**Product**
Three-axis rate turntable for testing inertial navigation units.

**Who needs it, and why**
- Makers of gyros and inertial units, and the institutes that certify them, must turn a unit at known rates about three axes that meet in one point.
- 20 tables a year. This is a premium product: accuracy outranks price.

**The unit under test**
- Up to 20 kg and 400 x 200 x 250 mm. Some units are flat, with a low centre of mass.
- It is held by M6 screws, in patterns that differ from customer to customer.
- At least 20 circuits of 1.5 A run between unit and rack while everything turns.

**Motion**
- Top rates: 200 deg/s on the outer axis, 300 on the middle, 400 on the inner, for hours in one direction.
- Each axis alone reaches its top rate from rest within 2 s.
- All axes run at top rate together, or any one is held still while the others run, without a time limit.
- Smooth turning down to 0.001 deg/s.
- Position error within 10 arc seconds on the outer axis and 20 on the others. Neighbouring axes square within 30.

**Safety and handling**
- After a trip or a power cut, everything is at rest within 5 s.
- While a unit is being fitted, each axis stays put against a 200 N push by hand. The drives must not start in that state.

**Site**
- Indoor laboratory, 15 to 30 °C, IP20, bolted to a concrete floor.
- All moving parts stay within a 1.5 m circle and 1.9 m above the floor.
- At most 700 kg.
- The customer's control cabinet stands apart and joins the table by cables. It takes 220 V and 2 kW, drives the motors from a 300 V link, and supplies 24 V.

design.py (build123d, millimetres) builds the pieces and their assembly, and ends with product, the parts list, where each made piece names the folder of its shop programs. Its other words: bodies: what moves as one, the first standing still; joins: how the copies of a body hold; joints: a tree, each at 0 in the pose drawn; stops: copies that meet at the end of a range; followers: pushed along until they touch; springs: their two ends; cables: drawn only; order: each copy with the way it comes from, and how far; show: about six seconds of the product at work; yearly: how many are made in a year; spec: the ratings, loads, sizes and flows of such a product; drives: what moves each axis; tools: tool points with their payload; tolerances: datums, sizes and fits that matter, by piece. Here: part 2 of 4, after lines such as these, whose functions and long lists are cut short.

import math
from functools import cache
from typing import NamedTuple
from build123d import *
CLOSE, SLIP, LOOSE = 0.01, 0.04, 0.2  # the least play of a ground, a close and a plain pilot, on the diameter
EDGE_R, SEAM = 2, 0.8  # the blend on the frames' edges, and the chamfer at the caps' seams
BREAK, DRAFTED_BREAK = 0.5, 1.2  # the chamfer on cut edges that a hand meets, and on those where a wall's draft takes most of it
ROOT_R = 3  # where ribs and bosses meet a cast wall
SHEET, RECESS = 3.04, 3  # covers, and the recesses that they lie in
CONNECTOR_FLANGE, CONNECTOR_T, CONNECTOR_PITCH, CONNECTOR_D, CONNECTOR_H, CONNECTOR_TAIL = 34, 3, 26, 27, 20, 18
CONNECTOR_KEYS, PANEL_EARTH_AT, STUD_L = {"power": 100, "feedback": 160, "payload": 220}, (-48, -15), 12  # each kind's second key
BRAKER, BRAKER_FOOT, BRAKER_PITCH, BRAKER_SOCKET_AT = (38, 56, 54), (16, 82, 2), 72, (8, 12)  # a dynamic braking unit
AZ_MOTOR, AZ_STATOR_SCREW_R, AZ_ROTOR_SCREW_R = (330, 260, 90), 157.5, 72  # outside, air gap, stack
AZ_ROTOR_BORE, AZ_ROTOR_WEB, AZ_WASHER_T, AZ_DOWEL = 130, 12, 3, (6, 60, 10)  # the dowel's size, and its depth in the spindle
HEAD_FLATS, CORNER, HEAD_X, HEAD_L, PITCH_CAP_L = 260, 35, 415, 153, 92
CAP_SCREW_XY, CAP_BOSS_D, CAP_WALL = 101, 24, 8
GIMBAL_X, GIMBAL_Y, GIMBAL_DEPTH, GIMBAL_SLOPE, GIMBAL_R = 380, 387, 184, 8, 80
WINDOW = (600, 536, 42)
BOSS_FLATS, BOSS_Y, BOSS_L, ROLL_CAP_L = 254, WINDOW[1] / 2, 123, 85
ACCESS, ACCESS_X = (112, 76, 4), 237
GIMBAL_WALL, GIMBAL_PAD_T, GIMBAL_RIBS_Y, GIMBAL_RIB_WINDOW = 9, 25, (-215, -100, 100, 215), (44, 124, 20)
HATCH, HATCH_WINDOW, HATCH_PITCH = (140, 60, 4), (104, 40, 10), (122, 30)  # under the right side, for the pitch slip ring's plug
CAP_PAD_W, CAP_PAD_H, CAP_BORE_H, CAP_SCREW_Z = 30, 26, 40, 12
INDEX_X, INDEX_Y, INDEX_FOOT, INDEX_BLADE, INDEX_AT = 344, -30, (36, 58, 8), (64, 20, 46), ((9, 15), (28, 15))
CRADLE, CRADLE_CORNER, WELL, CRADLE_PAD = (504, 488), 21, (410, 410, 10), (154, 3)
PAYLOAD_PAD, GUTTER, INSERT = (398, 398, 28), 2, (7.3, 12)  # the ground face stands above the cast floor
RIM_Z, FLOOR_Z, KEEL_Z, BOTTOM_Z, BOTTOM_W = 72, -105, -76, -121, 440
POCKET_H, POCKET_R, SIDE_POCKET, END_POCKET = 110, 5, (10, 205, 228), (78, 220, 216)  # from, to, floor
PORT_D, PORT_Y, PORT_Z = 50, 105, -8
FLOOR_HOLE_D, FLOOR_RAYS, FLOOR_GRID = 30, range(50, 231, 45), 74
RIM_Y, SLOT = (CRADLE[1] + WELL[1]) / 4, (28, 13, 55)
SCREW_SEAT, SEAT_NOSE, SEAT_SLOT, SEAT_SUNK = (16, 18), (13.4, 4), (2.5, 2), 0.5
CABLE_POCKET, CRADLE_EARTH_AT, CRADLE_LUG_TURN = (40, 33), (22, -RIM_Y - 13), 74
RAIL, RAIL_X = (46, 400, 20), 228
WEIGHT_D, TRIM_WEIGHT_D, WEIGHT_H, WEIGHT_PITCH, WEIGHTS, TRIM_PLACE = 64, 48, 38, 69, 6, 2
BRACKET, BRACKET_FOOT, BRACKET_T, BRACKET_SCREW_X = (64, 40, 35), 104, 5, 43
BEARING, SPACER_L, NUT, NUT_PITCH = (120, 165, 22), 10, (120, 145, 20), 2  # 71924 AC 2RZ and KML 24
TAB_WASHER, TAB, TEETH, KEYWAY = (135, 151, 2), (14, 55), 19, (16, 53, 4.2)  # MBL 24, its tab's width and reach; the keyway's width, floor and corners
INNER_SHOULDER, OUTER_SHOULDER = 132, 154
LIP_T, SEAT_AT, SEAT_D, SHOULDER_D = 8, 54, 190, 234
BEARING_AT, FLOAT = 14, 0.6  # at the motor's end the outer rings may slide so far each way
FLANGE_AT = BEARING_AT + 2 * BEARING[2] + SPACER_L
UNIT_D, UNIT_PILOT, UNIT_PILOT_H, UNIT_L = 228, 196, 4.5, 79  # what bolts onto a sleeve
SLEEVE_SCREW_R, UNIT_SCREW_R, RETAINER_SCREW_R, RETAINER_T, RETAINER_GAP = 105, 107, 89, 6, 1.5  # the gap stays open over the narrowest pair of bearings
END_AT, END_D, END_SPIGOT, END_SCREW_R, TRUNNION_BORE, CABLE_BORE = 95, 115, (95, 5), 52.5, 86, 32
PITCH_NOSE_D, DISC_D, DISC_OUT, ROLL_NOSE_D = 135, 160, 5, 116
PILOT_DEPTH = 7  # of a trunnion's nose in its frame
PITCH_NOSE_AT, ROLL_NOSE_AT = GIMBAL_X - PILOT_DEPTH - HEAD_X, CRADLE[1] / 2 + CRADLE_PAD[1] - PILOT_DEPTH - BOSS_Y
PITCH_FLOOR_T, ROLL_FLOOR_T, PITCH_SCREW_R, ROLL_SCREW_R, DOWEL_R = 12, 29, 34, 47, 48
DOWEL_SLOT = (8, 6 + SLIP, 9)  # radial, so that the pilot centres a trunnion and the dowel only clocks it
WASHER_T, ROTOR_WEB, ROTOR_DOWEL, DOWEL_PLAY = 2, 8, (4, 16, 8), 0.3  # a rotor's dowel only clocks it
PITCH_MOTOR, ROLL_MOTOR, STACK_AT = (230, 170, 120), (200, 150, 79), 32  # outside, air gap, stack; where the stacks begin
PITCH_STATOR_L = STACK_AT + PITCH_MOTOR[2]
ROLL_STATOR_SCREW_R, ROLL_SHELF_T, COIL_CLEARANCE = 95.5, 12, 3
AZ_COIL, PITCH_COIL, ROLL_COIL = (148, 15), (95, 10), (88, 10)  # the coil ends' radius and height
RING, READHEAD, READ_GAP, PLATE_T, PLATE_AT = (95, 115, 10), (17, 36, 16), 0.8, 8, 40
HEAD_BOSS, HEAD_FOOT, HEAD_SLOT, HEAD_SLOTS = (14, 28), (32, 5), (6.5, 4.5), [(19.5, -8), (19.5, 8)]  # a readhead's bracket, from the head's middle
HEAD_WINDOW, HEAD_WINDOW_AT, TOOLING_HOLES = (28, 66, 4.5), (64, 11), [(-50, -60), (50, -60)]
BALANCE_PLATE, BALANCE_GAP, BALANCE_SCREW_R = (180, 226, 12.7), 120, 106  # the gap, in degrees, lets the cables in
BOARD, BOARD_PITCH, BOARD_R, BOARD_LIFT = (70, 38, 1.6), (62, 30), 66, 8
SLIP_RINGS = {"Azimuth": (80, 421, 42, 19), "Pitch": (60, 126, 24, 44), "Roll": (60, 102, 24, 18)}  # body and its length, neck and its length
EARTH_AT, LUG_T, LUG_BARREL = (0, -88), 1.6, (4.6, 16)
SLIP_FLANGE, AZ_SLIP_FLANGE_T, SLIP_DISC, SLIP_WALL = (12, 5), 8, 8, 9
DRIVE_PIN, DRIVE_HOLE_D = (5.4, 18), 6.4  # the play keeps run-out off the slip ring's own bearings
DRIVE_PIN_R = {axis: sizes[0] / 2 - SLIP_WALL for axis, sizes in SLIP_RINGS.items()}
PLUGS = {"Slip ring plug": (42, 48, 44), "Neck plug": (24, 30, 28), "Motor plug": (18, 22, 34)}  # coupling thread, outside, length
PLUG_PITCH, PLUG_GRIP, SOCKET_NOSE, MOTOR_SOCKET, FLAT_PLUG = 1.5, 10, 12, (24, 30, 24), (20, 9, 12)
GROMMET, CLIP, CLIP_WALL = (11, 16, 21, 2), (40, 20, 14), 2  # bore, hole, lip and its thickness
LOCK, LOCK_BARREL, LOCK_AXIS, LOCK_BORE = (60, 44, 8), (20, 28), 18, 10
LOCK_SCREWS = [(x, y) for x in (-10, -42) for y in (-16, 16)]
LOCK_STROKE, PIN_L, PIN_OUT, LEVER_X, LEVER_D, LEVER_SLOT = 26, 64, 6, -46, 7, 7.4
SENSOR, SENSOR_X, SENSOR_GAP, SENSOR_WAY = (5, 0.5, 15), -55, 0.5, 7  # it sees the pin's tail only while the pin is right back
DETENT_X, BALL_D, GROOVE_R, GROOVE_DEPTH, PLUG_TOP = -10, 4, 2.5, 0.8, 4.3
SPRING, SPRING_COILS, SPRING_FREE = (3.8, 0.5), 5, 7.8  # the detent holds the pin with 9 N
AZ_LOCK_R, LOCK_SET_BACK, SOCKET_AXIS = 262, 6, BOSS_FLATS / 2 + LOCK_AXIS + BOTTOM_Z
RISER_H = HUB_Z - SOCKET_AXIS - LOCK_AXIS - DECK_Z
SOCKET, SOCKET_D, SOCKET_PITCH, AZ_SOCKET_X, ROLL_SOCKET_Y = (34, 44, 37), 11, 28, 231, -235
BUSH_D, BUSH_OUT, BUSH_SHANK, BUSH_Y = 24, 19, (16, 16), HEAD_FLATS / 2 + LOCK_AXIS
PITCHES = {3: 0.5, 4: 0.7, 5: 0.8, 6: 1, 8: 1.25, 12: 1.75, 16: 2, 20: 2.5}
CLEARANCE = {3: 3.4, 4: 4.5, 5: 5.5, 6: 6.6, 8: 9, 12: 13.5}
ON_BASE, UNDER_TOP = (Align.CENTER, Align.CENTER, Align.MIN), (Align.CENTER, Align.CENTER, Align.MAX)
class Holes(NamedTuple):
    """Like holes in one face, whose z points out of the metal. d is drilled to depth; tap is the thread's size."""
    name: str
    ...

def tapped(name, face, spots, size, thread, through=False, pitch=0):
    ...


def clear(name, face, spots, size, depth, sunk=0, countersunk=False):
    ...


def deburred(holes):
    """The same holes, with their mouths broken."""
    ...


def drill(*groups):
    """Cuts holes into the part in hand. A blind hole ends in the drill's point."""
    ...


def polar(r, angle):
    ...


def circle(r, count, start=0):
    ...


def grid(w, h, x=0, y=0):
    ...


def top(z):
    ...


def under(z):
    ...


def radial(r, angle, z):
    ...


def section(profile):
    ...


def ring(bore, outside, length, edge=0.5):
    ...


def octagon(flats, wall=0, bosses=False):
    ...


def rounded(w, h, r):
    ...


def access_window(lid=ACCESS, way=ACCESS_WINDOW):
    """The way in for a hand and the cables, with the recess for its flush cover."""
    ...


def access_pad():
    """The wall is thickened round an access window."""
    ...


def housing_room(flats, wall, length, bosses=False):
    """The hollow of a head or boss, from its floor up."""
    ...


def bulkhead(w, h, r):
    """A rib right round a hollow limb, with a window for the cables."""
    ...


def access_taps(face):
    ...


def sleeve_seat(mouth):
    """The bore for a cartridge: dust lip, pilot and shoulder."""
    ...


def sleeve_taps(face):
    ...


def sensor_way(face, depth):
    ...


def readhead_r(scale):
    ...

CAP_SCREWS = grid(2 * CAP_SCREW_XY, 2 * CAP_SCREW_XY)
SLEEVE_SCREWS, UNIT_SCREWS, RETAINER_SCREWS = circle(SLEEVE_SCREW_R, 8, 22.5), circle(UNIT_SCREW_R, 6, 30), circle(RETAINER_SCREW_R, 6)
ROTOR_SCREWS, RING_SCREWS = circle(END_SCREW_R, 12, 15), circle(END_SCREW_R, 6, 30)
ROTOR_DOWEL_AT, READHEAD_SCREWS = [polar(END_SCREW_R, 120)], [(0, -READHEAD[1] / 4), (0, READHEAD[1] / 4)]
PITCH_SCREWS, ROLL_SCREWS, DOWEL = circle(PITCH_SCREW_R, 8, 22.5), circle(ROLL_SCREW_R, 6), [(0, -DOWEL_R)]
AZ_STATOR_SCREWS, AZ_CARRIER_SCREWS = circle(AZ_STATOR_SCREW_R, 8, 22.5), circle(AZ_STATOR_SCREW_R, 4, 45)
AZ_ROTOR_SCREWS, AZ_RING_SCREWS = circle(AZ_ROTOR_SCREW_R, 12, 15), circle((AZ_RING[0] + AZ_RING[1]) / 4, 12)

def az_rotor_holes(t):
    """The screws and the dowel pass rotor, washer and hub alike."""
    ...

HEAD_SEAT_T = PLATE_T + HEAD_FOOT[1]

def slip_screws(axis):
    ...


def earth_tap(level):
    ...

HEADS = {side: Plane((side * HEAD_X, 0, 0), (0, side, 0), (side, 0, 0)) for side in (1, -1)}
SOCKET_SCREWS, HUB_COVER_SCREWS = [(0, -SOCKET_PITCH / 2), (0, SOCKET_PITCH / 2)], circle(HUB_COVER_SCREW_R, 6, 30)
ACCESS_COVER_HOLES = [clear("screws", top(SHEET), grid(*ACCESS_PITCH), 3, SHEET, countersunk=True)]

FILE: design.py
def make_access_cover():
    with BuildPart() as cover:
        extrude(rounded(*ACCESS), SHEET)
        drill(*ACCESS_COVER_HOLES)
    return cover.part


PITCH_CAP_HOLES = [deburred(clear("cap screws", top(PITCH_CAP_L), CAP_SCREWS, 6, PITCH_CAP_L, 36))]


def make_pitch_cap():
    with BuildPart() as cap:
        extrude(octagon(HEAD_FLATS), PITCH_CAP_L)
        chamfer(cap.faces().sort_by(Axis.Z)[-1].edges(), 1.5)
        chamfer(cap.faces().sort_by(Axis.Z)[0].edges(), SEAM)
        add(pitch_cap_room(), mode=Mode.SUBTRACT)
        drill(*PITCH_CAP_HOLES)
    return cap.part


@cache
def pitch_cap_room():
    with BuildPart() as room:
        extrude(octagon(HEAD_FLATS, CAP_WALL, True), PITCH_CAP_L - CAP_WALL)
        fillet(room.faces().sort_by(Axis.Z)[-1].edges(), 4)
    return room.part


# ================================================================ gimbal
BOSSES = {end: Plane((0, end * BOSS_Y, 0), (-end, 0, 0), (0, end, 0)) for end in (1, -1)}
GIMBAL_SIDES = {side: HEADS[side].offset(GIMBAL_X - HEAD_X) for side in (1, -1)}
ROLL_LOCK = Plane((0, -BOSS_Y - LOCK_SET_BACK, -BOSS_FLATS / 2), (0, 1, 0), (0, 0, -1))
INDEX_FACE = Plane((INDEX_X, INDEX_Y, GIMBAL_DEPTH / 2))
HATCH_FACE = Plane(((GIMBAL_X + WINDOW[0] / 2) / 2, 0, -GIMBAL_DEPTH / 2), (0, 1, 0), (0, 0, -1))
BUSH_HOLES = Holes("lock bushes", GIMBAL_SIDES[1], [(BUSH_Y, 0), (-BUSH_Y, 0)], BUSH_SHANK[0], GIMBAL_PAD_T, True, reamed=True)
GIMBAL_FITTING_HOLES = [tapped("index block screws", INDEX_FACE, list(INDEX_AT), 5, 14), tapped("lock screws", ROLL_LOCK, LOCK_SCREWS, 5, 14), sensor_way(ROLL_LOCK, GIMBAL_WALL + ROOT_R),
                        tapped("hatch screws", HATCH_FACE.offset(-RECESS), grid(*HATCH_PITCH), 3, GIMBAL_WALL - RECESS, True)]


def gimbal_end_y(x):
    return GIMBAL_Y - (x - BOSS_FLATS / 2) * math.tan(math.radians(GIMBAL_SLOPE))


GIMBAL_WINDOWS = [Plane((side * ACCESS_X, end * gimbal_end_y(ACCESS_X), 0), (*polar(1, -side * end * GIMBAL_SLOPE), 0), (*polar(end, 90 - side * end * GIMBAL_SLOPE), 0)) for side in (1, -1) for end in (1, -1)]


def pitch_trunnion_holes(side):
    seat, t = side.offset(-PILOT_DEPTH), GIMBAL_PAD_T - PILOT_DEPTH
    return [tapped("trunnion screws", seat, PITCH_SCREWS, 8, t, True), Holes("cable way", seat, [(0, 0)], CABLE_BORE, t, True)]


@cache
def gimbal_outline(wall=0):
    """The frame, seen square to its window; with wall, the room inside it."""
    quarter = [(GIMBAL_X, gimbal_end_y(GIMBAL_X)), (BOSS_FLATS / 2, GIMBAL_Y)]
    half = quarter + [(-x, y) for x, y in reversed(quarter)]
    with BuildSketch() as outline:
        Polygon(*half, *[(-x, -y) for x, y in half], align=None)
        fillet([v for v in outline.vertices() if abs(v.X) > GIMBAL_X - 1], GIMBAL_R)
        if wall:
            offset(amount=-wall, kind=Kind.INTERSECTION)
        RectangleRounded(WINDOW[0] + 2 * wall, WINDOW[1] + 2 * wall, WINDOW[2] + wall, mode=Mode.SUBTRACT)
    return outline.sketch


@cache
def gimbal_room():
    with BuildPart() as room:
        extrude(gimbal_outline(GIMBAL_WALL), GIMBAL_DEPTH / 2 - GIMBAL_WALL, both=True)
        fillet([e for end in (0, -1) for e in room.faces().sort_by(Axis.Z)[end].edges()], 5)
        for boss in BOSSES.values():
            with Locations(boss):
                Box(BOSS_FLATS - 2 * GIMBAL_WALL + 4, BOSS_FLATS, SEAT_AT + 3, align=ON_BASE, mode=Mode.SUBTRACT)
            with Locations(boss.offset(SEAT_AT + 3)):
                add(housing_room(BOSS_FLATS, GIMBAL_WALL, BOSS_L - SEAT_AT - 3))
        with Locations(*GIMBAL_SIDES.values()):  # pads for the trunnions
            Cone(DOWEL_R + 12, PITCH_NOSE_D / 2 + 18, GIMBAL_PAD_T, align=UNDER_TOP, mode=Mode.SUBTRACT)
        with Locations(*[GIMBAL_SIDES[1] * Pos(spot) for spot in BUSH_HOLES.spots]):
            Cone(15, 20, GIMBAL_PAD_T, align=UNDER_TOP, mode=Mode.SUBTRACT)
        with Locations(INDEX_FACE * Pos(INDEX_FOOT[0] / 2, INDEX_AT[0][1])):
            Box(INDEX_FOOT[0], 20, 22, align=UNDER_TOP, mode=Mode.SUBTRACT)
        with Locations(*GIMBAL_WINDOWS):
            add(access_pad(), mode=Mode.SUBTRACT)
        with Locations(*[Plane((side * (GIMBAL_X + WINDOW[0] / 2) / 2, y, 0), (1, 0, 0), (0, 1, 0)) for side in (1, -1) for y in GIMBAL_RIBS_Y]):
            add(bulkhead(*GIMBAL_RIB_WINDOW), mode=Mode.SUBTRACT)
        fillet(room.edges(Select.NEW), ROOT_R)
    return room.part


@cache
def pilot_recess(d):
    """Takes a trunnion's nose and its dowel."""
    with BuildPart() as recess:
        revolve(section([(0, 0), (d / 2 + 0.5, 0), (d / 2, -0.5), (d / 2, -PILOT_DEPTH), (0, -PILOT_DEPTH)]), Axis.Z)
        with BuildSketch(top(-PILOT_DEPTH)):
            with Locations(*DOWEL):
                SlotOverall(*DOWEL_SLOT[:2], rotation=90)
        extrude(amount=-DOWEL_SLOT[2])
    return recess.part


def make_gimbal():
    with BuildPart() as gimbal:
        extrude(gimbal_outline(), GIMBAL_DEPTH / 2, both=True)
        fillet([e for end in (0, -1) for e in gimbal.faces().sort_by(Axis.Z)[end].edges()], EDGE_R)
        for boss in BOSSES.values():
            extrude(boss * octagon(BOSS_FLATS), BOSS_L)
        add(gimbal_room(), mode=Mode.SUBTRACT)
        with Locations(*BOSSES.values()):
            add(sleeve_seat(ROLL_NOSE_D + 2), mode=Mode.SUBTRACT)
        with Locations(*GIMBAL_SIDES.values()):
            add(pilot_recess(PITCH_NOSE_D), mode=Mode.SUBTRACT)
        with Locations(*GIMBAL_WINDOWS):
            add(access_window(), mode=Mode.SUBTRACT)
        with Locations(HATCH_FACE):
            add(access_window(HATCH, HATCH_WINDOW), mode=Mode.SUBTRACT)
        drill(*[holes for side in GIMBAL_SIDES.values() for holes in pitch_trunnion_holes(side)], BUSH_HOLES, *GIMBAL_FITTING_HOLES,
              *map(sleeve_taps, BOSSES.values()), *map(access_taps, GIMBAL_WINDOWS))
    return gimbal.part


HATCH_COVER_HOLES = [clear("screws", top(SHEET), grid(*HATCH_PITCH), 3, SHEET, countersunk=True)]


def make_hatch_cover():
    with BuildPart() as cover:
        extrude(rounded(*HATCH), SHEET)
        drill(*HATCH_COVER_HOLES)
    return cover.part


CAP_SCREW_ANGLES = (0, 180)
ROLL_CAP_HOLES = [clear("cap screw", radial(BOSS_FLATS / 2, a, CAP_SCREW_Z), [(0, 0)], 5, (BOSS_FLATS - UNIT_D) / 2 + 1, countersunk=True) for a in CAP_SCREW_ANGLES]


@cache
def roll_cap_room():
    with BuildPart() as room:
        extrude(octagon(BOSS_FLATS, CAP_WALL), ROLL_CAP_L - CAP_WALL)
        fillet(room.faces().sort_by(Axis.Z)[-1].edges(), 4)
        inner, outer = UNIT_D / 2 - 4, BOSS_FLATS / 2
        pad = Solid.extrude(section([(inner, 0), (outer, 0), (outer, CAP_PAD_H + 2 * (outer - inner)), (inner, CAP_PAD_H + 2)]).moved(Pos(0, -CAP_PAD_W / 2)), (0, CAP_PAD_W, 0))
        with PolarLocations(0, 4):  # pads that centre the cap
            add(pad, mode=Mode.SUBTRACT)
        fillet([e for e in room.edges(Select.NEW) if e.center().Z > 1], ROOT_R)
    return room.part


def make_roll_cap():  # the one at the encoder's end is cast in iron, to offset the motor
    with BuildPart() as cap:
        extrude(octagon(BOSS_FLATS), ROLL_CAP_L)
        chamfer(cap.faces().sort_by(Axis.Z)[-1].edges(), 1.5)
        chamfer(cap.faces().sort_by(Axis.Z)[0].edges(), SEAM)
        add(roll_cap_room(), mode=Mode.SUBTRACT)
        revolve(section([(0, 0), (UNIT_D / 2 + 1.05, 0), (UNIT_D / 2 + 0.05, 1), (UNIT_D / 2 + 0.05, CAP_BORE_H), (0, CAP_BORE_H)]), Axis.Z, mode=Mode.SUBTRACT)
        drill(*ROLL_CAP_HOLES)
    return cap.part


INDEX_HOLES = [clear("screws", top(INDEX_FOOT[2]), list(INDEX_AT), 5, INDEX_FOOT[2])]
INDEX_UNDERCUT = 22


def make_index_block():  # a level or mirror is laid on it to zero the pitch axis
    with BuildPart() as block:
        Box(*INDEX_FOOT, align=Align.MIN)
        with Locations((0, INDEX_FOOT[1] - INDEX_BLADE[1])):
            Box(*INDEX_BLADE, align=Align.MIN)
        with Locations((INDEX_FOOT[0], 0)):
            Box(INDEX_BLADE[0], INDEX_FOOT[1], INDEX_UNDERCUT, align=Align.MIN, mode=Mode.SUBTRACT)
        drill(*INDEX_HOLES)
    return block.part


# ================================================================ cradle
CRADLE_ENDS = {end: BOSSES[end].offset(CRADLE[1] / 2 + CRADLE_PAD[1] - BOSS_Y) for end in (1, -1)}
WEIGHT_SPOTS = [(0, (k - (WEIGHTS - 1) / 2) * WEIGHT_PITCH) for k in range(WEIGHTS)]
ROLL_SOCKET = Plane((0, ROLL_SOCKET_Y, BOTTOM_Z), (0, -1, 0), (0, 0, -1))
RIM_T, FLOOR_T = RIM_Z - POCKET_H / 2, FLOOR_Z - BOTTOM_Z
FLOOR_STEPS = [(k + 0.5) * FLOOR_GRID for k in range(-3, 3)]
PAYLOAD_SPOTS = ([spot for r in FLOOR_RAYS for spot in circle(r, 8) if max(map(abs, spot)) < WELL[1] / 2 - 10] + circle(FLOOR_STEPS[4], 4)
                 + [(x, y) for x in FLOOR_STEPS for y in FLOOR_STEPS if max(abs(x), abs(y)) > FLOOR_GRID])
FLOOR_HOLES = [deburred(tapped("M6 wire inserts", under(BOTTOM_Z), PAYLOAD_SPOTS, INSERT[0], FLOOR_T, True, PITCHES[6])),
               deburred(Holes("payload dowels", under(BOTTOM_Z), circle(112, 2, 45), 5, FLOOR_T, True, reamed=True)),
               deburred(Holes("centring hole", under(BOTTOM_Z), [(0, 0)], FLOOR_HOLE_D, FLOOR_T, True)), tapped("socket block screws", ROLL_SOCKET, SOCKET_SCREWS, 6, 14)]
RIM_HOLES = [deburred(tapped("weight studs", top(RIM_Z), [(side * RAIL_X, y) for side in (1, -1) for _, y in WEIGHT_SPOTS] + grid(4 * WEIGHT_PITCH, 2 * RIM_Y), 8, RIM_T - 1)),
             deburred(tapped("bracket screws", top(RIM_Z), grid(2 * BRACKET_SCREW_X, 2 * RIM_Y), 5, 13)), deburred(tapped("cable clips", top(RIM_Z), grid(2 * WEIGHT_PITCH, 2 * RIM_Y), 3, 8)),
             tapped("earth screw", top(RIM_Z), [CRADLE_EARTH_AT], 4, 8)]


def roll_trunnion_holes(end):
    """Bores for the screws' heads, tapped from outside for their seats."""
    wall = (CRADLE[1] - WELL[1]) / 2 + CRADLE_PAD[1] - PILOT_DEPTH
    return tapped("trunnion screws", end.offset(-PILOT_DEPTH), ROLL_SCREWS, SCREW_SEAT[0], SCREW_SEAT[1])._replace(depth=wall, through=True)


def cradle_corners():
    x, y = CRADLE[0] / 2, CRADLE[1] / 2
    half = [(x, y - CRADLE_CORNER), (x - CRADLE_CORNER, y), (CRADLE_CORNER - x, y), (-x, y - CRADLE_CORNER)]
    return half + [(-a, -b) for a, b in half]


def keel_corners(side):
    """What is taken off under a side wall, so that it swings through the gimbal."""
    return [(side * x, z) for x, z in ((BOTTOM_W / 2, BOTTOM_Z), (CRADLE[0] / 2, BOTTOM_Z), (CRADLE[0] / 2, KEEL_Z))][::side]


@cache
def cradle_well(stock=0):
    with BuildPart() as well:
        extrude(top(FLOOR_Z - GUTTER) * rounded(*WELL), RIM_Z - FLOOR_Z + GUTTER)
        fillet(well.faces().sort_by(Axis.Z)[0].edges(), 2)
        extrude(top(FLOOR_Z - GUTTER) * rounded(*PAYLOAD_PAD), GUTTER + stock, mode=Mode.SUBTRACT)
    return well.part


@cache
def cradle_pocket(start, stop, depth):
    with BuildPart() as pocket:
        extrude(rounded(stop - start, POCKET_H, POCKET_R), depth)
        fillet(pocket.faces().sort_by(Axis.Z)[0].edges(), 3)
    return pocket.part


SIDE_POCKETS = [Plane((side * SIDE_POCKET[2], end * (SIDE_POCKET[0] + SIDE_POCKET[1]) / 2, 0), (0, side, 0), (side, 0, 0)) for side in (1, -1) for end in (1, -1)]
END_POCKETS = [Plane((side * (END_POCKET[0] + END_POCKET[1]) / 2, end * END_POCKET[2], 0), (-end, 0, 0), (0, end, 0)) for end in (1, -1) for side in (1, -1)]


def make_cradle():
    with BuildPart() as cradle:
        with BuildSketch(top(BOTTOM_Z)):
            Polygon(*cradle_corners(), align=None)
        extrude(amount=RIM_Z - BOTTOM_Z)
        chamfer([e for end in (0, -1) for e in cradle.faces().sort_by(Axis.Z)[end].edges()], DRAFTED_BREAK)
        with BuildSketch(Plane.XZ):
            for side in (1, -1):
                Polygon(*keel_corners(side), align=None)
        extrude(amount=CRADLE[1], both=True, mode=Mode.SUBTRACT)
        with Locations(*CRADLE_ENDS.values()):  # pads for the trunnions, which the rim's chamfer cuts off
            add(Solid.revolve(section([(0, -CRADLE_PAD[1]), (CRADLE_PAD[0] / 2, -CRADLE_PAD[1]), (CRADLE_PAD[0] / 2, 0, BREAK), (0, 0)]), 360, Axis.Z))
        for end in CRADLE_ENDS:
            split(bisect_by=Plane((0, end * CRADLE[1] / 2, RIM_Z - DRAFTED_BREAK), z_dir=(0, end, 1)), keep=Keep.BOTTOM)
        add(cradle_well(), mode=Mode.SUBTRACT)
        for planes, (start, stop, _) in ((SIDE_POCKETS, SIDE_POCKET), (END_POCKETS, END_POCKET)):
            with Locations(*planes):
                add(cradle_pocket(start, stop, 40), mode=Mode.SUBTRACT)
        with Locations((0, PORT_Y, PORT_Z), (0, -PORT_Y, PORT_Z)):
            Cylinder(PORT_D / 2, CRADLE[0], rotation=(0, 90, 0), mode=Mode.SUBTRACT)
        with Locations(*CRADLE_ENDS.values()):
            add(pilot_recess(ROLL_NOSE_D), mode=Mode.SUBTRACT)
            Cylinder(CABLE_POCKET[0] / 2, CABLE_POCKET[1], align=UNDER_TOP, mode=Mode.SUBTRACT)
        with BuildSketch(top(RIM_Z)):
            with Locations((0, -RIM_Y)):
                SlotOverall(*SLOT[:2])
        extrude(amount=-SLOT[2], mode=Mode.SUBTRACT)
        chamfer([e for opening in cradle.faces().sort_by(Axis.Z)[-1].inner_wires() for e in opening.edges()], BREAK)
        drill(*map(roll_trunnion_holes, CRADLE_ENDS.values()), *FLOOR_HOLES, *RIM_HOLES)
        payload_face = cradle.faces().filter_by(Plane.XY).filter_by_position(Axis.Z, FLOOR_Z - BREAK, FLOOR_Z + BREAK)[0]
        chamfer([e for mouth in payload_face.inner_wires() for e in mouth.edges()], BREAK)
    return cradle.part


SEAT_BUSH = [(CLEARANCE[8] / 2, 0), (SCREW_SEAT[0] / 2, 0, 1.2), (SCREW_SEAT[0] / 2, SCREW_SEAT[1] - SEAT_NOSE[1]), (SEAT_NOSE[0] / 2, SCREW_SEAT[1] - SEAT_NOSE[1]),
             (SEAT_NOSE[0] / 2, SCREW_SEAT[1]), (CLEARANCE[8] / 2, SCREW_SEAT[1])]


def make_screw_seat():  # a thread-locked bush is the floor of each counterbore, as no spindle reaches into the well
    with BuildPart() as seat:
        revolve(section(SEAT_BUSH), Axis.Z)
        Box(2 * SCREW_SEAT[0], *SEAT_SLOT, align=ON_BASE, mode=Mode.SUBTRACT)
    return seat.part


RAIL_HOLES = [clear("weight studs", top(RAIL[2]), WEIGHT_SPOTS, 8, RAIL[2])]


def make_weight_rail():
    with BuildPart() as rail:
        Box(*RAIL, align=ON_BASE)
        drill(*RAIL_HOLES)
    return rail.part


def weight_profile(d):
    return [(0, 0), (d / 2, 0, 1), (d / 2, WEIGHT_H, 1), (0, WEIGHT_H)]


WEIGHT_HOLES = [Holes(name, face, [(0, 0)], 6.8, WEIGHT_H, tap=8, thread=deep, pitch=PITCHES[8]) for name, face, deep in (("stud", under(0), 19), ("next tier's stud", top(WEIGHT_H), 16))]


# The twelve on the rails balance the empty cradle. For a load that lies high or to one side some come off; for one that lies low, more of
# them stack on the four holes of the end rims: one, two and three tiers balance 20 kg that lie 17, 42 and 74 below the axis.
def make_weight(d=WEIGHT_D):  # its stud is bonded in; a key through the top hole screws both down on the rail
    with BuildPart() as weight:
        revolve(section(weight_profile(d)), Axis.Z)
        drill(*WEIGHT_HOLES)
    return weight.part


def make_trim_weight():
    return make_weight(TRIM_WEIGHT_D)


BRACKET_HOLES = [clear("feet", top(BRACKET_T), [(-BRACKET_SCREW_X, 0), (BRACKET_SCREW_X, 0)], 5, BRACKET_T, countersunk=True), Holes("connector", top(BRACKET[2]), [(0, 0)], 24, BRACKET_T, True),
                 tapped("connector screws", top(BRACKET[2]), grid(CONNECTOR_PITCH, CONNECTOR_PITCH), 3, BRACKET_T, True)]


def make_connector_bracket():
    with BuildPart() as bracket:
        Box(*BRACKET, align=ON_BASE)
        Box(BRACKET_FOOT, BRACKET[1], BRACKET_T, align=ON_BASE)
        Box(BRACKET[0] - 2 * BRACKET_T, BRACKET[1], BRACKET[2] - BRACKET_T, align=ON_BASE, mode=Mode.SUBTRACT)
        drill(*BRACKET_HOLES)
    return bracket.part


# ================================================================ cartridges of pitch and roll
SHAFT_R, BORE_R = BEARING[0] / 2, BEARING[1] / 2
SLEEVE_SEATS = {"Sleeve": (BEARING_AT, FLANGE_AT + UNIT_PILOT_H), "Floating sleeve": (BEARING_AT - FLOAT, FLANGE_AT + UNIT_PILOT_H + RETAINER_GAP + FLOAT)}  # the bore's floor and mouth


def sleeve_profile(floor, mouth):
    seat, pilot = (SEAT_D - CLOSE) / 2, (UNIT_PILOT - SLIP) / 2
    return [(INNER_SHOULDER / 2 + 0.5, LIP_T + 1, 0.5), (seat, LIP_T + 1, 2), (seat, SEAT_AT), (UNIT_D / 2, SEAT_AT, 0.5), (UNIT_D / 2, FLANGE_AT, 0.5), (pilot, FLANGE_AT), (pilot, mouth, 0.5),
            (BORE_R, mouth, 1), (BORE_R, floor), (OUTER_SHOULDER / 2, floor), (OUTER_SHOULDER / 2, BEARING_AT - 2), (INNER_SHOULDER / 2 + 0.5, BEARING_AT - 2)]


def sleeve_holes(mouth):
    return [clear("frame screws", top(FLANGE_AT), SLEEVE_SCREWS, 6, FLANGE_AT - SEAT_AT, 7), tapped("motor or carrier screws", top(FLANGE_AT), UNIT_SCREWS, 5, FLANGE_AT - SEAT_AT, True),
            tapped("retainer screws", top(mouth), RETAINER_SCREWS, 5, 12)]


def make_sleeve(kind="Sleeve"):  # at the encoder's end: the retainer clamps the outer rings, which locates the axis
    floor, mouth = SLEEVE_SEATS[kind]
    with BuildPart() as sleeve:
        revolve(section(sleeve_profile(floor, mouth)), Axis.Z)
        drill(*sleeve_holes(mouth))
    return sleeve.part


def make_floating_sleeve():  # at the motor's end: the retainer seats on the sleeve, so the frames' lengths and heat put no thrust on the bearings
    return make_sleeve("Floating sleeve")


INNER_SPACER, OUTER_SPACER = ring(BEARING[0] + 0.1, INNER_SHOULDER, SPACER_L), ring(OUTER_SHOULDER, BEARING[1] - 0.1, SPACER_L)


def make_inner_spacer():
    with BuildPart() as spacer:
        revolve(section(INNER_SPACER), Axis.Z)
    return spacer.part


def make_outer_spacer():  # ground to suit the inner one, for 1 kN of preload on the pair, which stands back to back
    with BuildPart() as spacer:
        revolve(section(OUTER_SPACER), Axis.Z)
    return spacer.part


RETAINER_TOP = UNIT_PILOT_H + RETAINER_GAP + RETAINER_T
RETAINER = [(OUTER_SHOULDER / 2, 0, 0.3), (BORE_R - 0.05, 0, 0.5), (BORE_R - 0.05, RETAINER_TOP - RETAINER_T), (SEAT_D / 2, RETAINER_TOP - RETAINER_T, 0.5), (SEAT_D / 2, RETAINER_TOP, 0.5), (OUTER_SHOULDER / 2, RETAINER_TOP, 0.5)]
RETAINER_HOLES = [clear("screws", top(RETAINER_TOP), RETAINER_SCREWS, 5, RETAINER_T)]


def make_retainer():
    with BuildPart() as retainer:
        revolve(section(RETAINER), Axis.Z)
        drill(*RETAINER_HOLES)
    return retainer.part


NUT_AT = FLANGE_AT + TAB_WASHER[2]
THREAD, KEYWAY_AT = (NUT_AT + 4, NUT_AT + NUT[2] - 1), FLANGE_AT - 0.5
JOURNAL = [(INNER_SHOULDER / 2, BEARING_AT), (SHAFT_R, BEARING_AT), (SHAFT_R, THREAD[0] - 5), (END_D / 2, THREAD[0] - 5), (END_D / 2, THREAD[0]), (SHAFT_R, THREAD[0]), (SHAFT_R, THREAD[1]),
           (END_D / 2, THREAD[1] + 2), (END_D / 2, END_AT), ((END_SPIGOT[0] - CLOSE) / 2, END_AT), ((END_SPIGOT[0] - CLOSE) / 2, END_AT + END_SPIGOT[1], 0.5), (TRUNNION_BORE / 2, END_AT + END_SPIGOT[1], 0.5)]
PITCH_FLOOR, ROLL_FLOOR = PITCH_NOSE_AT + PITCH_FLOOR_T, ROLL_NOSE_AT + ROLL_FLOOR_T
PITCH_TRUNNION = [(CABLE_BORE / 2, PITCH_NOSE_AT, 1), ((PITCH_NOSE_D - CLOSE) / 2, PITCH_NOSE_AT, 1), ((PITCH_NOSE_D - CLOSE) / 2, -DISC_OUT), (DISC_D / 2, -DISC_OUT, 1), (DISC_D / 2, LIP_T - 1, 0.5),
                  (INNER_SHOULDER / 2, LIP_T - 1), *JOURNAL, (TRUNNION_BORE / 2, PITCH_FLOOR), (CABLE_BORE / 2, PITCH_FLOOR, 1)]
ROLL_TRUNNION = [(CABLE_BORE / 2, ROLL_NOSE_AT, 1), ((ROLL_NOSE_D - CLOSE) / 2, ROLL_NOSE_AT, 1), ((ROLL_NOSE_D - CLOSE) / 2, LIP_T + 1), (INNER_SHOULDER / 2, LIP_T + 1, 0.5),
                 *JOURNAL, (TRUNNION_BORE / 2, ROLL_FLOOR), (CABLE_BORE / 2, ROLL_FLOOR, 1)]
END_HOLES = [tapped("rotor screws", top(END_AT), ROTOR_SCREWS, 5, 12), tapped("encoder ring screws", top(END_AT), RING_SCREWS, 3, 8),
             Holes("rotor dowel", top(END_AT), ROTOR_DOWEL_AT, ROTOR_DOWEL[0], ROTOR_DOWEL[2] + 1, reamed=True)]
PITCH_TRUNNION_HOLES = [clear("gimbal screws", under(PITCH_NOSE_AT), PITCH_SCREWS, 8, PITCH_FLOOR_T), Holes("dowel", under(PITCH_NOSE_AT), [(0, DOWEL_R)], 6, 10, reamed=True),
                        Holes("slip ring drive pin", under(PITCH_NOSE_AT), [(DRIVE_PIN_R["Pitch"], 0)], DRIVE_HOLE_D, PITCH_FLOOR_T, True), *END_HOLES]
ROLL_TRUNNION_HOLES = [tapped("cradle screws", under(ROLL_NOSE_AT), ROLL_SCREWS, 8, 19), Holes("dowel", under(ROLL_NOSE_AT), [(0, DOWEL_R)], 6, 10, reamed=True),
                       Holes("slip ring drive pin", under(ROLL_NOSE_AT), [(DRIVE_PIN_R["Roll"], 0)], DRIVE_HOLE_D, ROLL_FLOOR_T, True), *END_HOLES]


def make_trunnion(profile, holes):
    width, floor, corner = KEYWAY
    with BuildPart() as trunnion:
        revolve(section(profile), Axis.Z)
        with BuildSketch(top(KEYWAY_AT)):  # for the lock washer's tab
            with Locations((floor + width / 2, 0)):
                RectangleRounded(width, width, corner)
        extrude(amount=END_AT - KEYWAY_AT, mode=Mode.SUBTRACT)
        drill(*holes)
    return trunnion.part


def make_pitch_trunnion():
    return make_trunnion(PITCH_TRUNNION, PITCH_TRUNNION_HOLES)


def make_roll_trunnion():
    return make_trunnion(ROLL_TRUNNION, ROLL_TRUNNION_HOLES)


def rotor_holes(t):
    return [clear("rotor screws", top(t), ROTOR_SCREWS, 5, t), Holes("dowel", top(t), ROTOR_DOWEL_AT, ROTOR_DOWEL[0] + DOWEL_PLAY, t, True)]


ROTOR_WASHER = ring(END_SPIGOT[0] + 0.5, END_D + 3, WASHER_T, 0)
ROTOR_WASHER_HOLES = rotor_holes(WASHER_T)


def make_rotor_washer():  # ground to centre the magnets in the stack
    with BuildPart() as washer:
        revolve(section(ROTOR_WASHER), Axis.Z)
        drill(*ROTOR_WASHER_HOLES)
    return washer.part


UNIT_HOLES = clear("sleeve screws", top(UNIT_L), UNIT_SCREWS, 5, UNIT_L, UNIT_L - 30)
UNIT_OUTSIDE = [(UNIT_PILOT / 2, 0, 0.5), (UNIT_D / 2, 0, 0.5), (UNIT_D / 2, UNIT_L, 1)]


def unit_cap_taps(bore):
    return [tapped("roll cap screw", radial(UNIT_D / 2, a, BOSS_L + CAP_SCREW_Z - FLANGE_AT), [(0, 0)], 5, (UNIT_D - bore) / 2 + 0.5, True) for a in CAP_SCREW_ANGLES]


ROLL_STATOR_SCREWS, SHELF_R, SHELF_AT = circle(ROLL_STATOR_SCREW_R, 12, 15), ROLL_COIL[0] + COIL_CLEARANCE, STACK_AT - ROLL_SHELF_T

ROLL_MOUNT = [*UNIT_OUTSIDE, (ROLL_MOTOR[0] / 2, UNIT_L, 1), (ROLL_MOTOR[0] / 2, STACK_AT), (SHELF_R, STACK_AT, 0.8), (SHELF_R, SHELF_AT, 0.8), (UNIT_PILOT / 2, SHELF_AT)]
ROLL_MOUNT_HOLES = [UNIT_HOLES, tapped("stator screws", top(STACK_AT), ROLL_STATOR_SCREWS, 4, ROLL_SHELF_T, True), *unit_cap_taps(ROLL_MOTOR[0])]


def make_roll_motor_mount():
    with BuildPart() as mount:
        revolve(section(ROLL_MOUNT), Axis.Z)
        drill(*ROLL_MOUNT_HOLES)
    return mount.part


CARRIER = [*UNIT_OUTSIDE, (UNIT_PILOT / 2, UNIT_L, 1), (UNIT_PILOT / 2, PLATE_AT + PLATE_T, 2), (SLIP_RINGS["Roll"][0] / 2, PLATE_AT + PLATE_T, 1), (SLIP_RINGS["Roll"][0] / 2, PLATE_AT, 0.5), (UNIT_PILOT / 2, PLATE_AT, 2)]
PLATE_FACE = top(PLATE_AT + PLATE_T)
HEAD_PLACES = [Rot(0, 0, angle) * Pos(readhead_r(RING), 0, PLATE_AT) for angle in (0, 180)]
HEAD_WINDOWS = [(side * HEAD_WINDOW_AT[0], HEAD_WINDOW_AT[1]) for side in (1, -1)]
BALANCE_ANGLES = [square + off for square in range(0, 360, 90) for off in (15, 75)]
CARRIER_HOLES = [UNIT_HOLES, Holes("tooling holes", PLATE_FACE, TOOLING_HOLES, 8, PLATE_T, True),
                 tapped("readhead bracket screws", PLATE_FACE, [(side * (readhead_r(RING) + x), y) for side in (1, -1) for x, y in HEAD_SLOTS], 4, PLATE_T, True),
                 tapped("slip ring screws", PLATE_FACE, slip_screws("Roll"), 4, PLATE_T, True), tapped("board screws", PLATE_FACE, grid(*BOARD_PITCH, 0, BOARD_R), 3, PLATE_T, True),
                 earth_tap(PLATE_AT + PLATE_T), tapped("balance plate screws", top(UNIT_L), [polar(BALANCE_SCREW_R, a) for a in BALANCE_ANGLES], 5, 16), *unit_cap_taps(UNIT_PILOT)]


def make_encoder_carrier():  # in steel, and with its plates, it offsets the motor at the axis's other end
    with BuildPart() as carrier:
        revolve(section(CARRIER), Axis.Z)
        with BuildSketch(PLATE_FACE):  # each readhead goes in through a window, in which its gap and its lamp are seen
            with Locations(*HEAD_WINDOWS):
                RectangleRounded(*HEAD_WINDOW)
        extrude(amount=-PLATE_T, mode=Mode.SUBTRACT)
        drill(*CARRIER_HOLES)
    return carrier.part


HEAD_BRACKET_HOLES = clear("readhead screws", top(HEAD_SEAT_T), READHEAD_SCREWS, 3, HEAD_SEAT_T)


def make_readhead_bracket():  # slid along its slots against a feeler in the read gap, and clamped from outside
    with BuildPart() as bracket:
        Box(*HEAD_BOSS, PLATE_T, align=ON_BASE)
        with Locations((-HEAD_BOSS[0] / 2, 0, PLATE_T)):
            Box(HEAD_FOOT[0], HEAD_BOSS[1], HEAD_FOOT[1], align=(Align.MIN, Align.CENTER, Align.MIN))
        with BuildSketch(top(PLATE_T)):
            with Locations(*HEAD_SLOTS):
                SlotOverall(*HEAD_SLOT)
        extrude(amount=HEAD_FOOT[1], mode=Mode.SUBTRACT)
        drill(HEAD_BRACKET_HOLES)
    return bracket.part


BALANCE_HOLES = clear("screws", top(BALANCE_PLATE[2]), [polar(BALANCE_SCREW_R, side * a) for a in BALANCE_ANGLES[1:4:2] for side in (1, -1)], 5, BALANCE_PLATE[2])


def make_balance_plate():  # when the frame is balanced, the top plate is drilled to take out what is left
    bore, outside, t = BALANCE_PLATE
    with BuildPart() as plate:
        with BuildSketch():
            Circle(outside / 2)
            Circle(bore / 2, mode=Mode.SUBTRACT)
            Polygon((0, 0), polar(2 * outside, -BALANCE_GAP / 2), polar(2 * outside, BALANCE_GAP / 2), align=None, mode=Mode.SUBTRACT)
        extrude(amount=t)
        drill(BALANCE_HOLES)
    return plate.part


BOARD_HOLES = Holes("screws", top(BOARD[2]), grid(*BOARD_PITCH), 3.2, BOARD[2], True)


def make_encoder_board():  # makes 5 V for two readheads, and gathers their lines and the lock sensor's
    with BuildPart() as board:
        Box(*BOARD, align=ON_BASE)
        drill(BOARD_HOLES)
    return board.part


# ================================================================ stow locks
PIN_R = (LOCK_BORE - SLIP) / 2
BALL_Z = LOCK_AXIS - PIN_R + GROOVE_DEPTH - BALL_D / 2
SPRING_L = round(BALL_Z - math.sqrt((BALL_D / 2) ** 2 - (SPRING[0] / 2 - SPRING[1]) ** 2) - PLUG_TOP, 1)
LOCK_HOLES = [clear("screws", under(0), LOCK_SCREWS, 5, LOCK[2]), Holes("detent", under(0), [(DETENT_X, 0)], 4.2, LOCK_AXIS - 2, tap=5, thread=5.5, pitch=PITCHES[5]),
              Holes("pin bore", Plane((0, 0, LOCK_AXIS), (0, 1, 0), (1, 0, 0)), [(0, 0)], LOCK_BORE, LOCK[0], True, reamed=True),
              tapped("sensor", under(0), [(SENSOR_X, 0)], SENSOR[0], LOCK_AXIS - 3, pitch=SENSOR[1])]


def make_lock_body():
    with BuildPart() as body:
        Box(*LOCK, align=(Align.MAX, Align.CENTER, Align.MIN))
        Box(LOCK[0], *LOCK_BARREL, align=(Align.MAX, Align.CENTER, Align.MIN))
        drill(*LOCK_HOLES)
        with BuildSketch(top(LOCK_AXIS + 2)):  # the lever's slot, whose ends are the stops
            with Locations((LEVER_X + LOCK_STROKE / 2, 0)):
                SlotOverall(LOCK_STROKE + LEVER_D, LEVER_SLOT)
        extrude(amount=LOCK_BARREL[1], mode=Mode.SUBTRACT)
    return body.part


LOCK_PIN = [(0, -PIN_L), (PIN_R, -PIN_L, 0.5), (PIN_R, -3), (PIN_R - 1, 0), (0, 0)]
PIN_GROOVES = [DETENT_X - PIN_OUT, DETENT_X - PIN_OUT - LOCK_STROKE]
LEVER_HOLE = tapped("lever", radial(PIN_R, 0, LEVER_X - PIN_OUT), [(0, 0)], 5, 2 * PIN_R, True)


def make_lock_pin():
    with BuildPart() as pin:
        revolve(section(LOCK_PIN), Axis.Z)
        with Locations(*[(0, 0, z) for z in PIN_GROOVES]):
            Torus(PIN_R - GROOVE_DEPTH + GROOVE_R, GROOVE_R, mode=Mode.SUBTRACT)
        drill(LEVER_HOLE)
    return pin.part


def make_detent_spring():
    with BuildPart() as spring:
        Cylinder(SPRING[0] / 2, SPRING_L, align=ON_BASE)
        Cylinder(SPRING[0] / 2 - SPRING[1], SPRING_L, align=ON_BASE, mode=Mode.SUBTRACT)
    return spring.part


RISER_HOLES = [clear("lock screws", top(RISER_H), LOCK_SCREWS, 5, RISER_H), sensor_way(top(RISER_H), RISER_H)]


def make_lock_riser():
    with BuildPart() as riser:
        Box(*LOCK[:2], RISER_H, align=(Align.MAX, Align.CENTER, Align.MIN))
        drill(*RISER_HOLES)
    return riser.part


SOCKET_HOLES = [clear("screws", top(SOCKET[2]), SOCKET_SCREWS, 6, SOCKET[2], 9), Holes("socket", Plane((SOCKET[0] / 2, 0, SOCKET_AXIS), (0, 1, 0), (1, 0, 0)), [(0, 0)], SOCKET_D, SOCKET[0], True, countersink=12)]


def make_socket_block():
    with BuildPart() as block:
        Box(*SOCKET, align=ON_BASE)
        drill(*SOCKET_HOLES)
    return block.part


BUSH_FIT = 0.06
BUSH = [(SOCKET_D / 2, -BUSH_SHANK[1]), ((BUSH_SHANK[0] + BUSH_FIT) / 2, -BUSH_SHANK[1], 0.8), ((BUSH_SHANK[0] + BUSH_FIT) / 2, 0), (BUSH_D / 2, 0, 0.5), (BUSH_D / 2, BUSH_OUT, 1), (SOCKET_D / 2, BUSH_OUT, 1)]


def make_lock_bush():
    with BuildPart() as bush:
        revolve(section(BUSH), Axis.Z)
    return bush.part


# ================================================================ bought parts
def make_ring(profile, *holes):
    with BuildPart() as part:
        revolve(section(profile), Axis.Z)
        drill(*holes)
    return part.part


def make_bearing_inner(d, outside, width):  # with its balls and cage
    land, race = d / 2 + (outside - d) / 6.4, outside / 2 - (outside - d) / 6.4 - 0.03
    return make_ring([(d / 2, 0, 1.2), (land, 0), (land, 3), (race, 3), (race, width - 3), (land, width - 3), (land, width), (d / 2, width, 1.2)])


def make_bearing_outer(d, outside, width):
    race = outside / 2 - (outside - d) / 6.4
    return make_ring([(race, 0), (outside / 2, 0, 1.2), (outside / 2, width, 1.2), (race, width)])


def make_lock_nut(d, outside, width, slots):
    with BuildPart() as nut:
        revolve(section([(d / 2, 0, 1), (outside / 2 - 6, 0), (outside / 2, 4), (outside / 2, width, 1), (d / 2, width, 1)]), Axis.Z)
        with PolarLocations(outside / 2, slots):
            Box(10, 12, width, align=ON_BASE, mode=Mode.SUBTRACT)
    return nut.part


def make_lock_washer():  # one tooth is bent up into a slot of the tightened nut
    rim, tips, t = TAB_WASHER[0] / 2, TAB_WASHER[1] / 2, TAB_WASHER[2]
    rise = (tips - rim) * math.tan(math.radians(25))
    tooth, bent = [Solid.extrude(section(profile).moved(Pos(0, -5.5)), (0, 11, 0)) for profile in (
        [(rim - 1, 0), (rim, 0), (tips, rise), (tips, rise + t), (rim, t), (rim - 1, t)],
        [(rim - 1, 0), (rim + 0.5 + t, 0, 1), (rim + 0.5 + t, 9), (rim + 0.5, 9), (rim + 0.5, t), (rim - 1, t)])]
    with BuildPart() as washer:
        revolve(section(ring(BEARING[0] + 0.2, 2 * rim, t, 0)), Axis.Z)
        with Locations((TAB[1], 0)):
            Box(SHAFT_R + 2 - TAB[1], TAB[0], t, align=(Align.MIN, Align.CENTER, Align.MIN))
        with PolarLocations(0, TEETH - 1, 360 / TEETH, 360 - 360 / TEETH):
            add(tooth)
        add(bent)
    return washer.part


def make_stator(motor, start, coil, slots, holes, foot=None):
    """A wound stack from start on; the coil ends stand out by coil[1] and reach to the radius coil[0]. foot: the bore of a mounting ring that reaches back to z = 0."""
    outside, bore, stop = (motor[0] - SLIP) / 2, motor[1] / 2 + 0.5, start + motor[2]
    with BuildPart() as stator:
        back = [(foot / 2, start), (foot / 2, 0, 0.5), (outside, 0, 1)] if foot else [(outside, start, 1)]
        revolve(section([(bore, start), *back, (outside, stop, 1), (bore, stop)]), Axis.Z)
        with BuildSketch(top(start - coil[1])):
            with PolarLocations((bore + coil[0] + 1) / 2, slots):
                RectangleRounded(coil[0] - bore - 2, 2 * math.pi * bore / slots - 2, 3)
        extrude(amount=motor[2] + 2 * coil[1])
        drill(*holes)
    return stator.part


def rotor_profile(motor, bore, web, start=0):
    outside, stop = motor[1] / 2 - 0.5, start + motor[2]
    return [(bore / 2, 0, 0.8), (outside, 0, 1), (outside, stop, 1), (outside - 15, stop, 1), (outside - 15, web), (bore / 2, web)]


def jacking_threads(r, web, size):
    return tapped("jacking threads", top(web), circle(r, 3, 60), size, web, True)


AZ_STATOR_HOLES = [clear("screws", top(AZ_MOTOR[2]), AZ_STATOR_SCREWS, 6, AZ_MOTOR[2], 7), clear("carrier screws", top(AZ_MOTOR[2]), AZ_CARRIER_SCREWS, 6, AZ_MOTOR[2])]
PITCH_STATOR_HOLES = [clear("screws", top(PITCH_STATOR_L), UNIT_SCREWS, 5, PITCH_STATOR_L, 62)]
ROLL_STATOR_HOLES = [clear("screws", top(ROLL_MOTOR[2]), ROLL_STATOR_SCREWS, 4, ROLL_MOTOR[2])]
AZ_ROTOR_HOLES = [*az_rotor_holes(AZ_ROTOR_WEB), jacking_threads(AZ_ROTOR_SCREW_R, AZ_ROTOR_WEB, 6)]
ROTOR_HOLES = [*rotor_holes(ROTOR_WEB), jacking_threads(END_SCREW_R, ROTOR_WEB, 5)]
AZ_RING_HOLES, RING_HOLES = [clear("screws", top(RING[2]), spots, 3, RING[2], 3.5) for spots in (AZ_RING_SCREWS, RING_SCREWS)]
READHEAD_TAPS = tapped("screws", top(0), READHEAD_SCREWS, 3, 10)


def make_readhead():
    with BuildPart() as head:
        Box(*READHEAD, align=UNDER_TOP)
        chamfer(head.edges().filter_by(Axis.Z), 1)
        drill(READHEAD_TAPS)
    return head.part


SLIP_FLANGE_HOLES, SLIP_SOCKET_END = clear("screws", top(SLIP_FLANGE[1]), slip_screws("Roll"), 4, SLIP_FLANGE[1]), SLIP_FLANGE[1] + SOCKET_NOSE
AZ_SLIP_TAPS = tapped("screws", top(-PLATE_T), slip_screws("Azimuth"), 4, AZ_SLIP_FLANGE_T, True)


def neck_end(axis):
    _, length, _, neck = SLIP_RINGS[axis]
    return -length - SLIP_DISC - neck


def make_slip_ring_stator(axis):
    """Its keyed socket is on its back. The azimuth's flange stands on its plate and is screwed from below, so that this slip ring draws out upward through the hub's opening."""
    d, length, neck, _ = SLIP_RINGS[axis]
    r, bore, drum, standing = d / 2 - 0.05, neck / 2 + 0.03, DRIVE_PIN_R[axis] + 0.5, axis == "Azimuth"
    socket, back = PLUGS["Slip ring plug"][0] / 2, SLIP_FLANGE[1]
    with BuildPart() as stator:
        revolve(section([(0, -10), (drum, -10), (drum, 10 - length), (bore, 10 - length), (bore, -length), (r, -length, 1), (r, back, 0.5), (socket, back), (socket, SLIP_SOCKET_END, 1), (0, SLIP_SOCKET_END)]), Axis.Z)
        with BuildSketch(top(-PLATE_T if standing else 0)):
            Circle(d / 2 + SLIP_FLANGE[0])
            Circle(r - 1, mode=Mode.SUBTRACT)
        extrude(amount=-AZ_SLIP_FLANGE_T if standing else back)
        drill(AZ_SLIP_TAPS if standing else SLIP_FLANGE_HOLES)
    return stator.part


def make_slip_ring_rotor(axis):
    """The azimuth's and the pitch's neck is a keyed socket; the roll's has a lead with a flat plug."""
    _, length, neck, _ = SLIP_RINGS[axis]
    r, drum, end, face = neck / 2, DRIVE_PIN_R[axis], neck_end(axis), -length - SLIP_DISC
    with BuildPart() as rotor:
        revolve(section([(0, end), (r, end, 1), (r, face), (drum + 5, face), (drum + 5, -length), (r, -length), (r, 10 - length), (drum, 10 - length), (drum, -11), (0, -11)]), Axis.Z)
        with Locations((drum, 0, face)):
            Cylinder(DRIVE_PIN[0] / 2, DRIVE_PIN[1], align=UNDER_TOP)
    return rotor.part


def make_plug(kind):  # its origin is the end of its socket; keys and contacts are left out
    d, outside, length = PLUGS[kind]
    return make_ring([(0, 0), (d / 2, 0), (d / 2, -PLUG_GRIP), (outside / 2, -PLUG_GRIP, 0.8), (outside / 2, length - PLUG_GRIP, 1), (0, length - PLUG_GRIP)])


MOTOR_SOCKET_END = Plane((0, -SOCKET_NOSE, MOTOR_SOCKET[2] / 2), (1, 0, 0), (0, -1, 0))
BRAKER_SOCKET_END = Plane((*BRAKER_SOCKET_AT, BRAKER[2] + SOCKET_NOSE))
BRAKER_HOLES = clear("studs", top(BRAKER_FOOT[2]), circle(BRAKER_PITCH / 2, 2, 90), 4, BRAKER_FOOT[2])


def make_motor_socket():
    with BuildPart() as socket:
        Box(*MOTOR_SOCKET, align=(Align.CENTER, Align.MIN, Align.MIN))
        with Locations(MOTOR_SOCKET_END):
            Cylinder(PLUGS["Motor plug"][0] / 2, SOCKET_NOSE, align=UNDER_TOP)
    return socket.part


def make_braking_unit():
    with BuildPart() as unit:
        extrude(rounded(*BRAKER[:2], 2), BRAKER[2])
        extrude(rounded(*BRAKER_FOOT[:2], 2), BRAKER_FOOT[2])
        with Locations(BRAKER_SOCKET_END):
            Cylinder(PLUGS["Motor plug"][0] / 2, SOCKET_NOSE, align=UNDER_TOP)
        drill(BRAKER_HOLES)
    return unit.part


CONNECTOR_HOLES = clear("screws", top(CONNECTOR_T), grid(CONNECTOR_PITCH, CONNECTOR_PITCH), 3, CONNECTOR_T)


def make_connector(kind):  # square-flange circular receptacle, keyed so that only its own plug enters
    with BuildPart() as connector:
        extrude(rounded(CONNECTOR_FLANGE, CONNECTOR_FLANGE, 4), CONNECTOR_T)
        revolve(section([(0, -CONNECTOR_TAIL), (11.8, -CONNECTOR_TAIL, 1), (11.8, 1), (CONNECTOR_D / 2, 1), (CONNECTOR_D / 2, CONNECTOR_H, 1), (11, CONNECTOR_H), (11, 12), (0, 12)]), Axis.Z)
        with Locations(*[Rot(0, 0, angle) * Pos(0, 10.5, 12) for angle in (0, CONNECTOR_KEYS[kind])]):
            Box(3, 3, 6, align=ON_BASE)
        drill(CONNECTOR_HOLES)
    return connector.part


def make_cradle_plug():  # latches into the back of the cradle's connector, and passes the slot and the trunnion's bore
    with BuildPart() as flat_plug:
        extrude(rounded(*FLAT_PLUG[:2], 1), -FLAT_PLUG[2])
    return flat_plug.part


def make_earth_lug():  # the tongue with its toothed washer, and the crimp barrel
    d, length = LUG_BARREL
    with BuildPart() as lug:
        revolve(section(ring(4.3, 9, LUG_T, 0)), Axis.Z)
        with Locations((0, 3, 0)):
            Box(d, 6, LUG_T / 2, align=(Align.CENTER, Align.MIN, Align.MIN))
        with Locations(Plane((0, length, d / 2 + 0.2), z_dir=(0, -1, 0))):
            Cylinder(d / 2, length / 2, align=ON_BASE)
    return lug.part


def make_stud():
    return make_ring([(0, 0), (2, 0), (2, STUD_L, 0.45), (0, STUD_L)])


def make_nut(locking=False):  # M4
    with BuildPart() as nut:
        with BuildSketch():
            RegularPolygon(3.5, 6, major_radius=False)
            Circle(2, mode=Mode.SUBTRACT)
        extrude(amount=3.2)
        if locking:
            revolve(section([(2, 3.2), (3.3, 3.2), (2.8, 5), (2, 5)]), Axis.Z)
    return nut.part


def make_grommet():  # it is pushed in until its barb snaps out
    bore, hole, lip, t = GROMMET
    return make_ring([(bore / 2, -PLATE_T - t, 1), (hole / 2 - 0.5, -PLATE_T - t), (hole / 2 + 0.8, -PLATE_T), (hole / 2, -PLATE_T), (hole / 2, 0), (lip / 2, 0), (lip / 2, t, 1), (bore / 2, t, 1)])


def make_cable_clip():  # the cables run through it along y; its bar springs open to take them
    width, length, height = CLIP
    with BuildPart() as clip:
        Box(*CLIP, align=ON_BASE)
        with Locations((0, 0, height / 2)):
            Box(width - 2 * CLIP_WALL, length, height - 2 * CLIP_WALL, mode=Mode.SUBTRACT)
        with Locations((width / 2, 0, height - CLIP_WALL - 0.5)):
            Box(2 * CLIP_WALL, length, 1, mode=Mode.SUBTRACT)
    return clip.part


def make_dust_cap():
    return make_ring([(0, 0), (CONNECTOR_D / 2, 0), (CONNECTOR_D / 2, -8), (18, -8, 1), (18, 4, 1.5), (0, 4)])


def make_lifting_eye():  # DIN 580 M20
    with BuildPart() as eye:
        revolve(section([(0, -30), (10, -30, 1.5), (10, 0), (20, 0), (20, 6), (13, 14), (0, 14)]), Axis.Z)
        with Locations((0, 0, 35)):
            Torus(28, 8, rotation=(90, 0, 0))
    return eye.part


def make_lock_lever():
    with BuildPart() as lever:
        revolve(section([(0, -8), (2.5, -8, 0.5), (2.5, 0), (LEVER_D / 2, 0), (LEVER_D / 2, 12), (0, 12)]), Axis.Z)
        with Locations((0, 0, 15)):
            Sphere(6)
    return lever.part


def make_ball():
    with BuildPart() as ball:
        Sphere(BALL_D / 2)
    return ball.part


def make_dowel(d, length):
    return make_ring([(0, 0), (d / 2, 0, d / 10), (d / 2, length, d / 10), (0, length)])
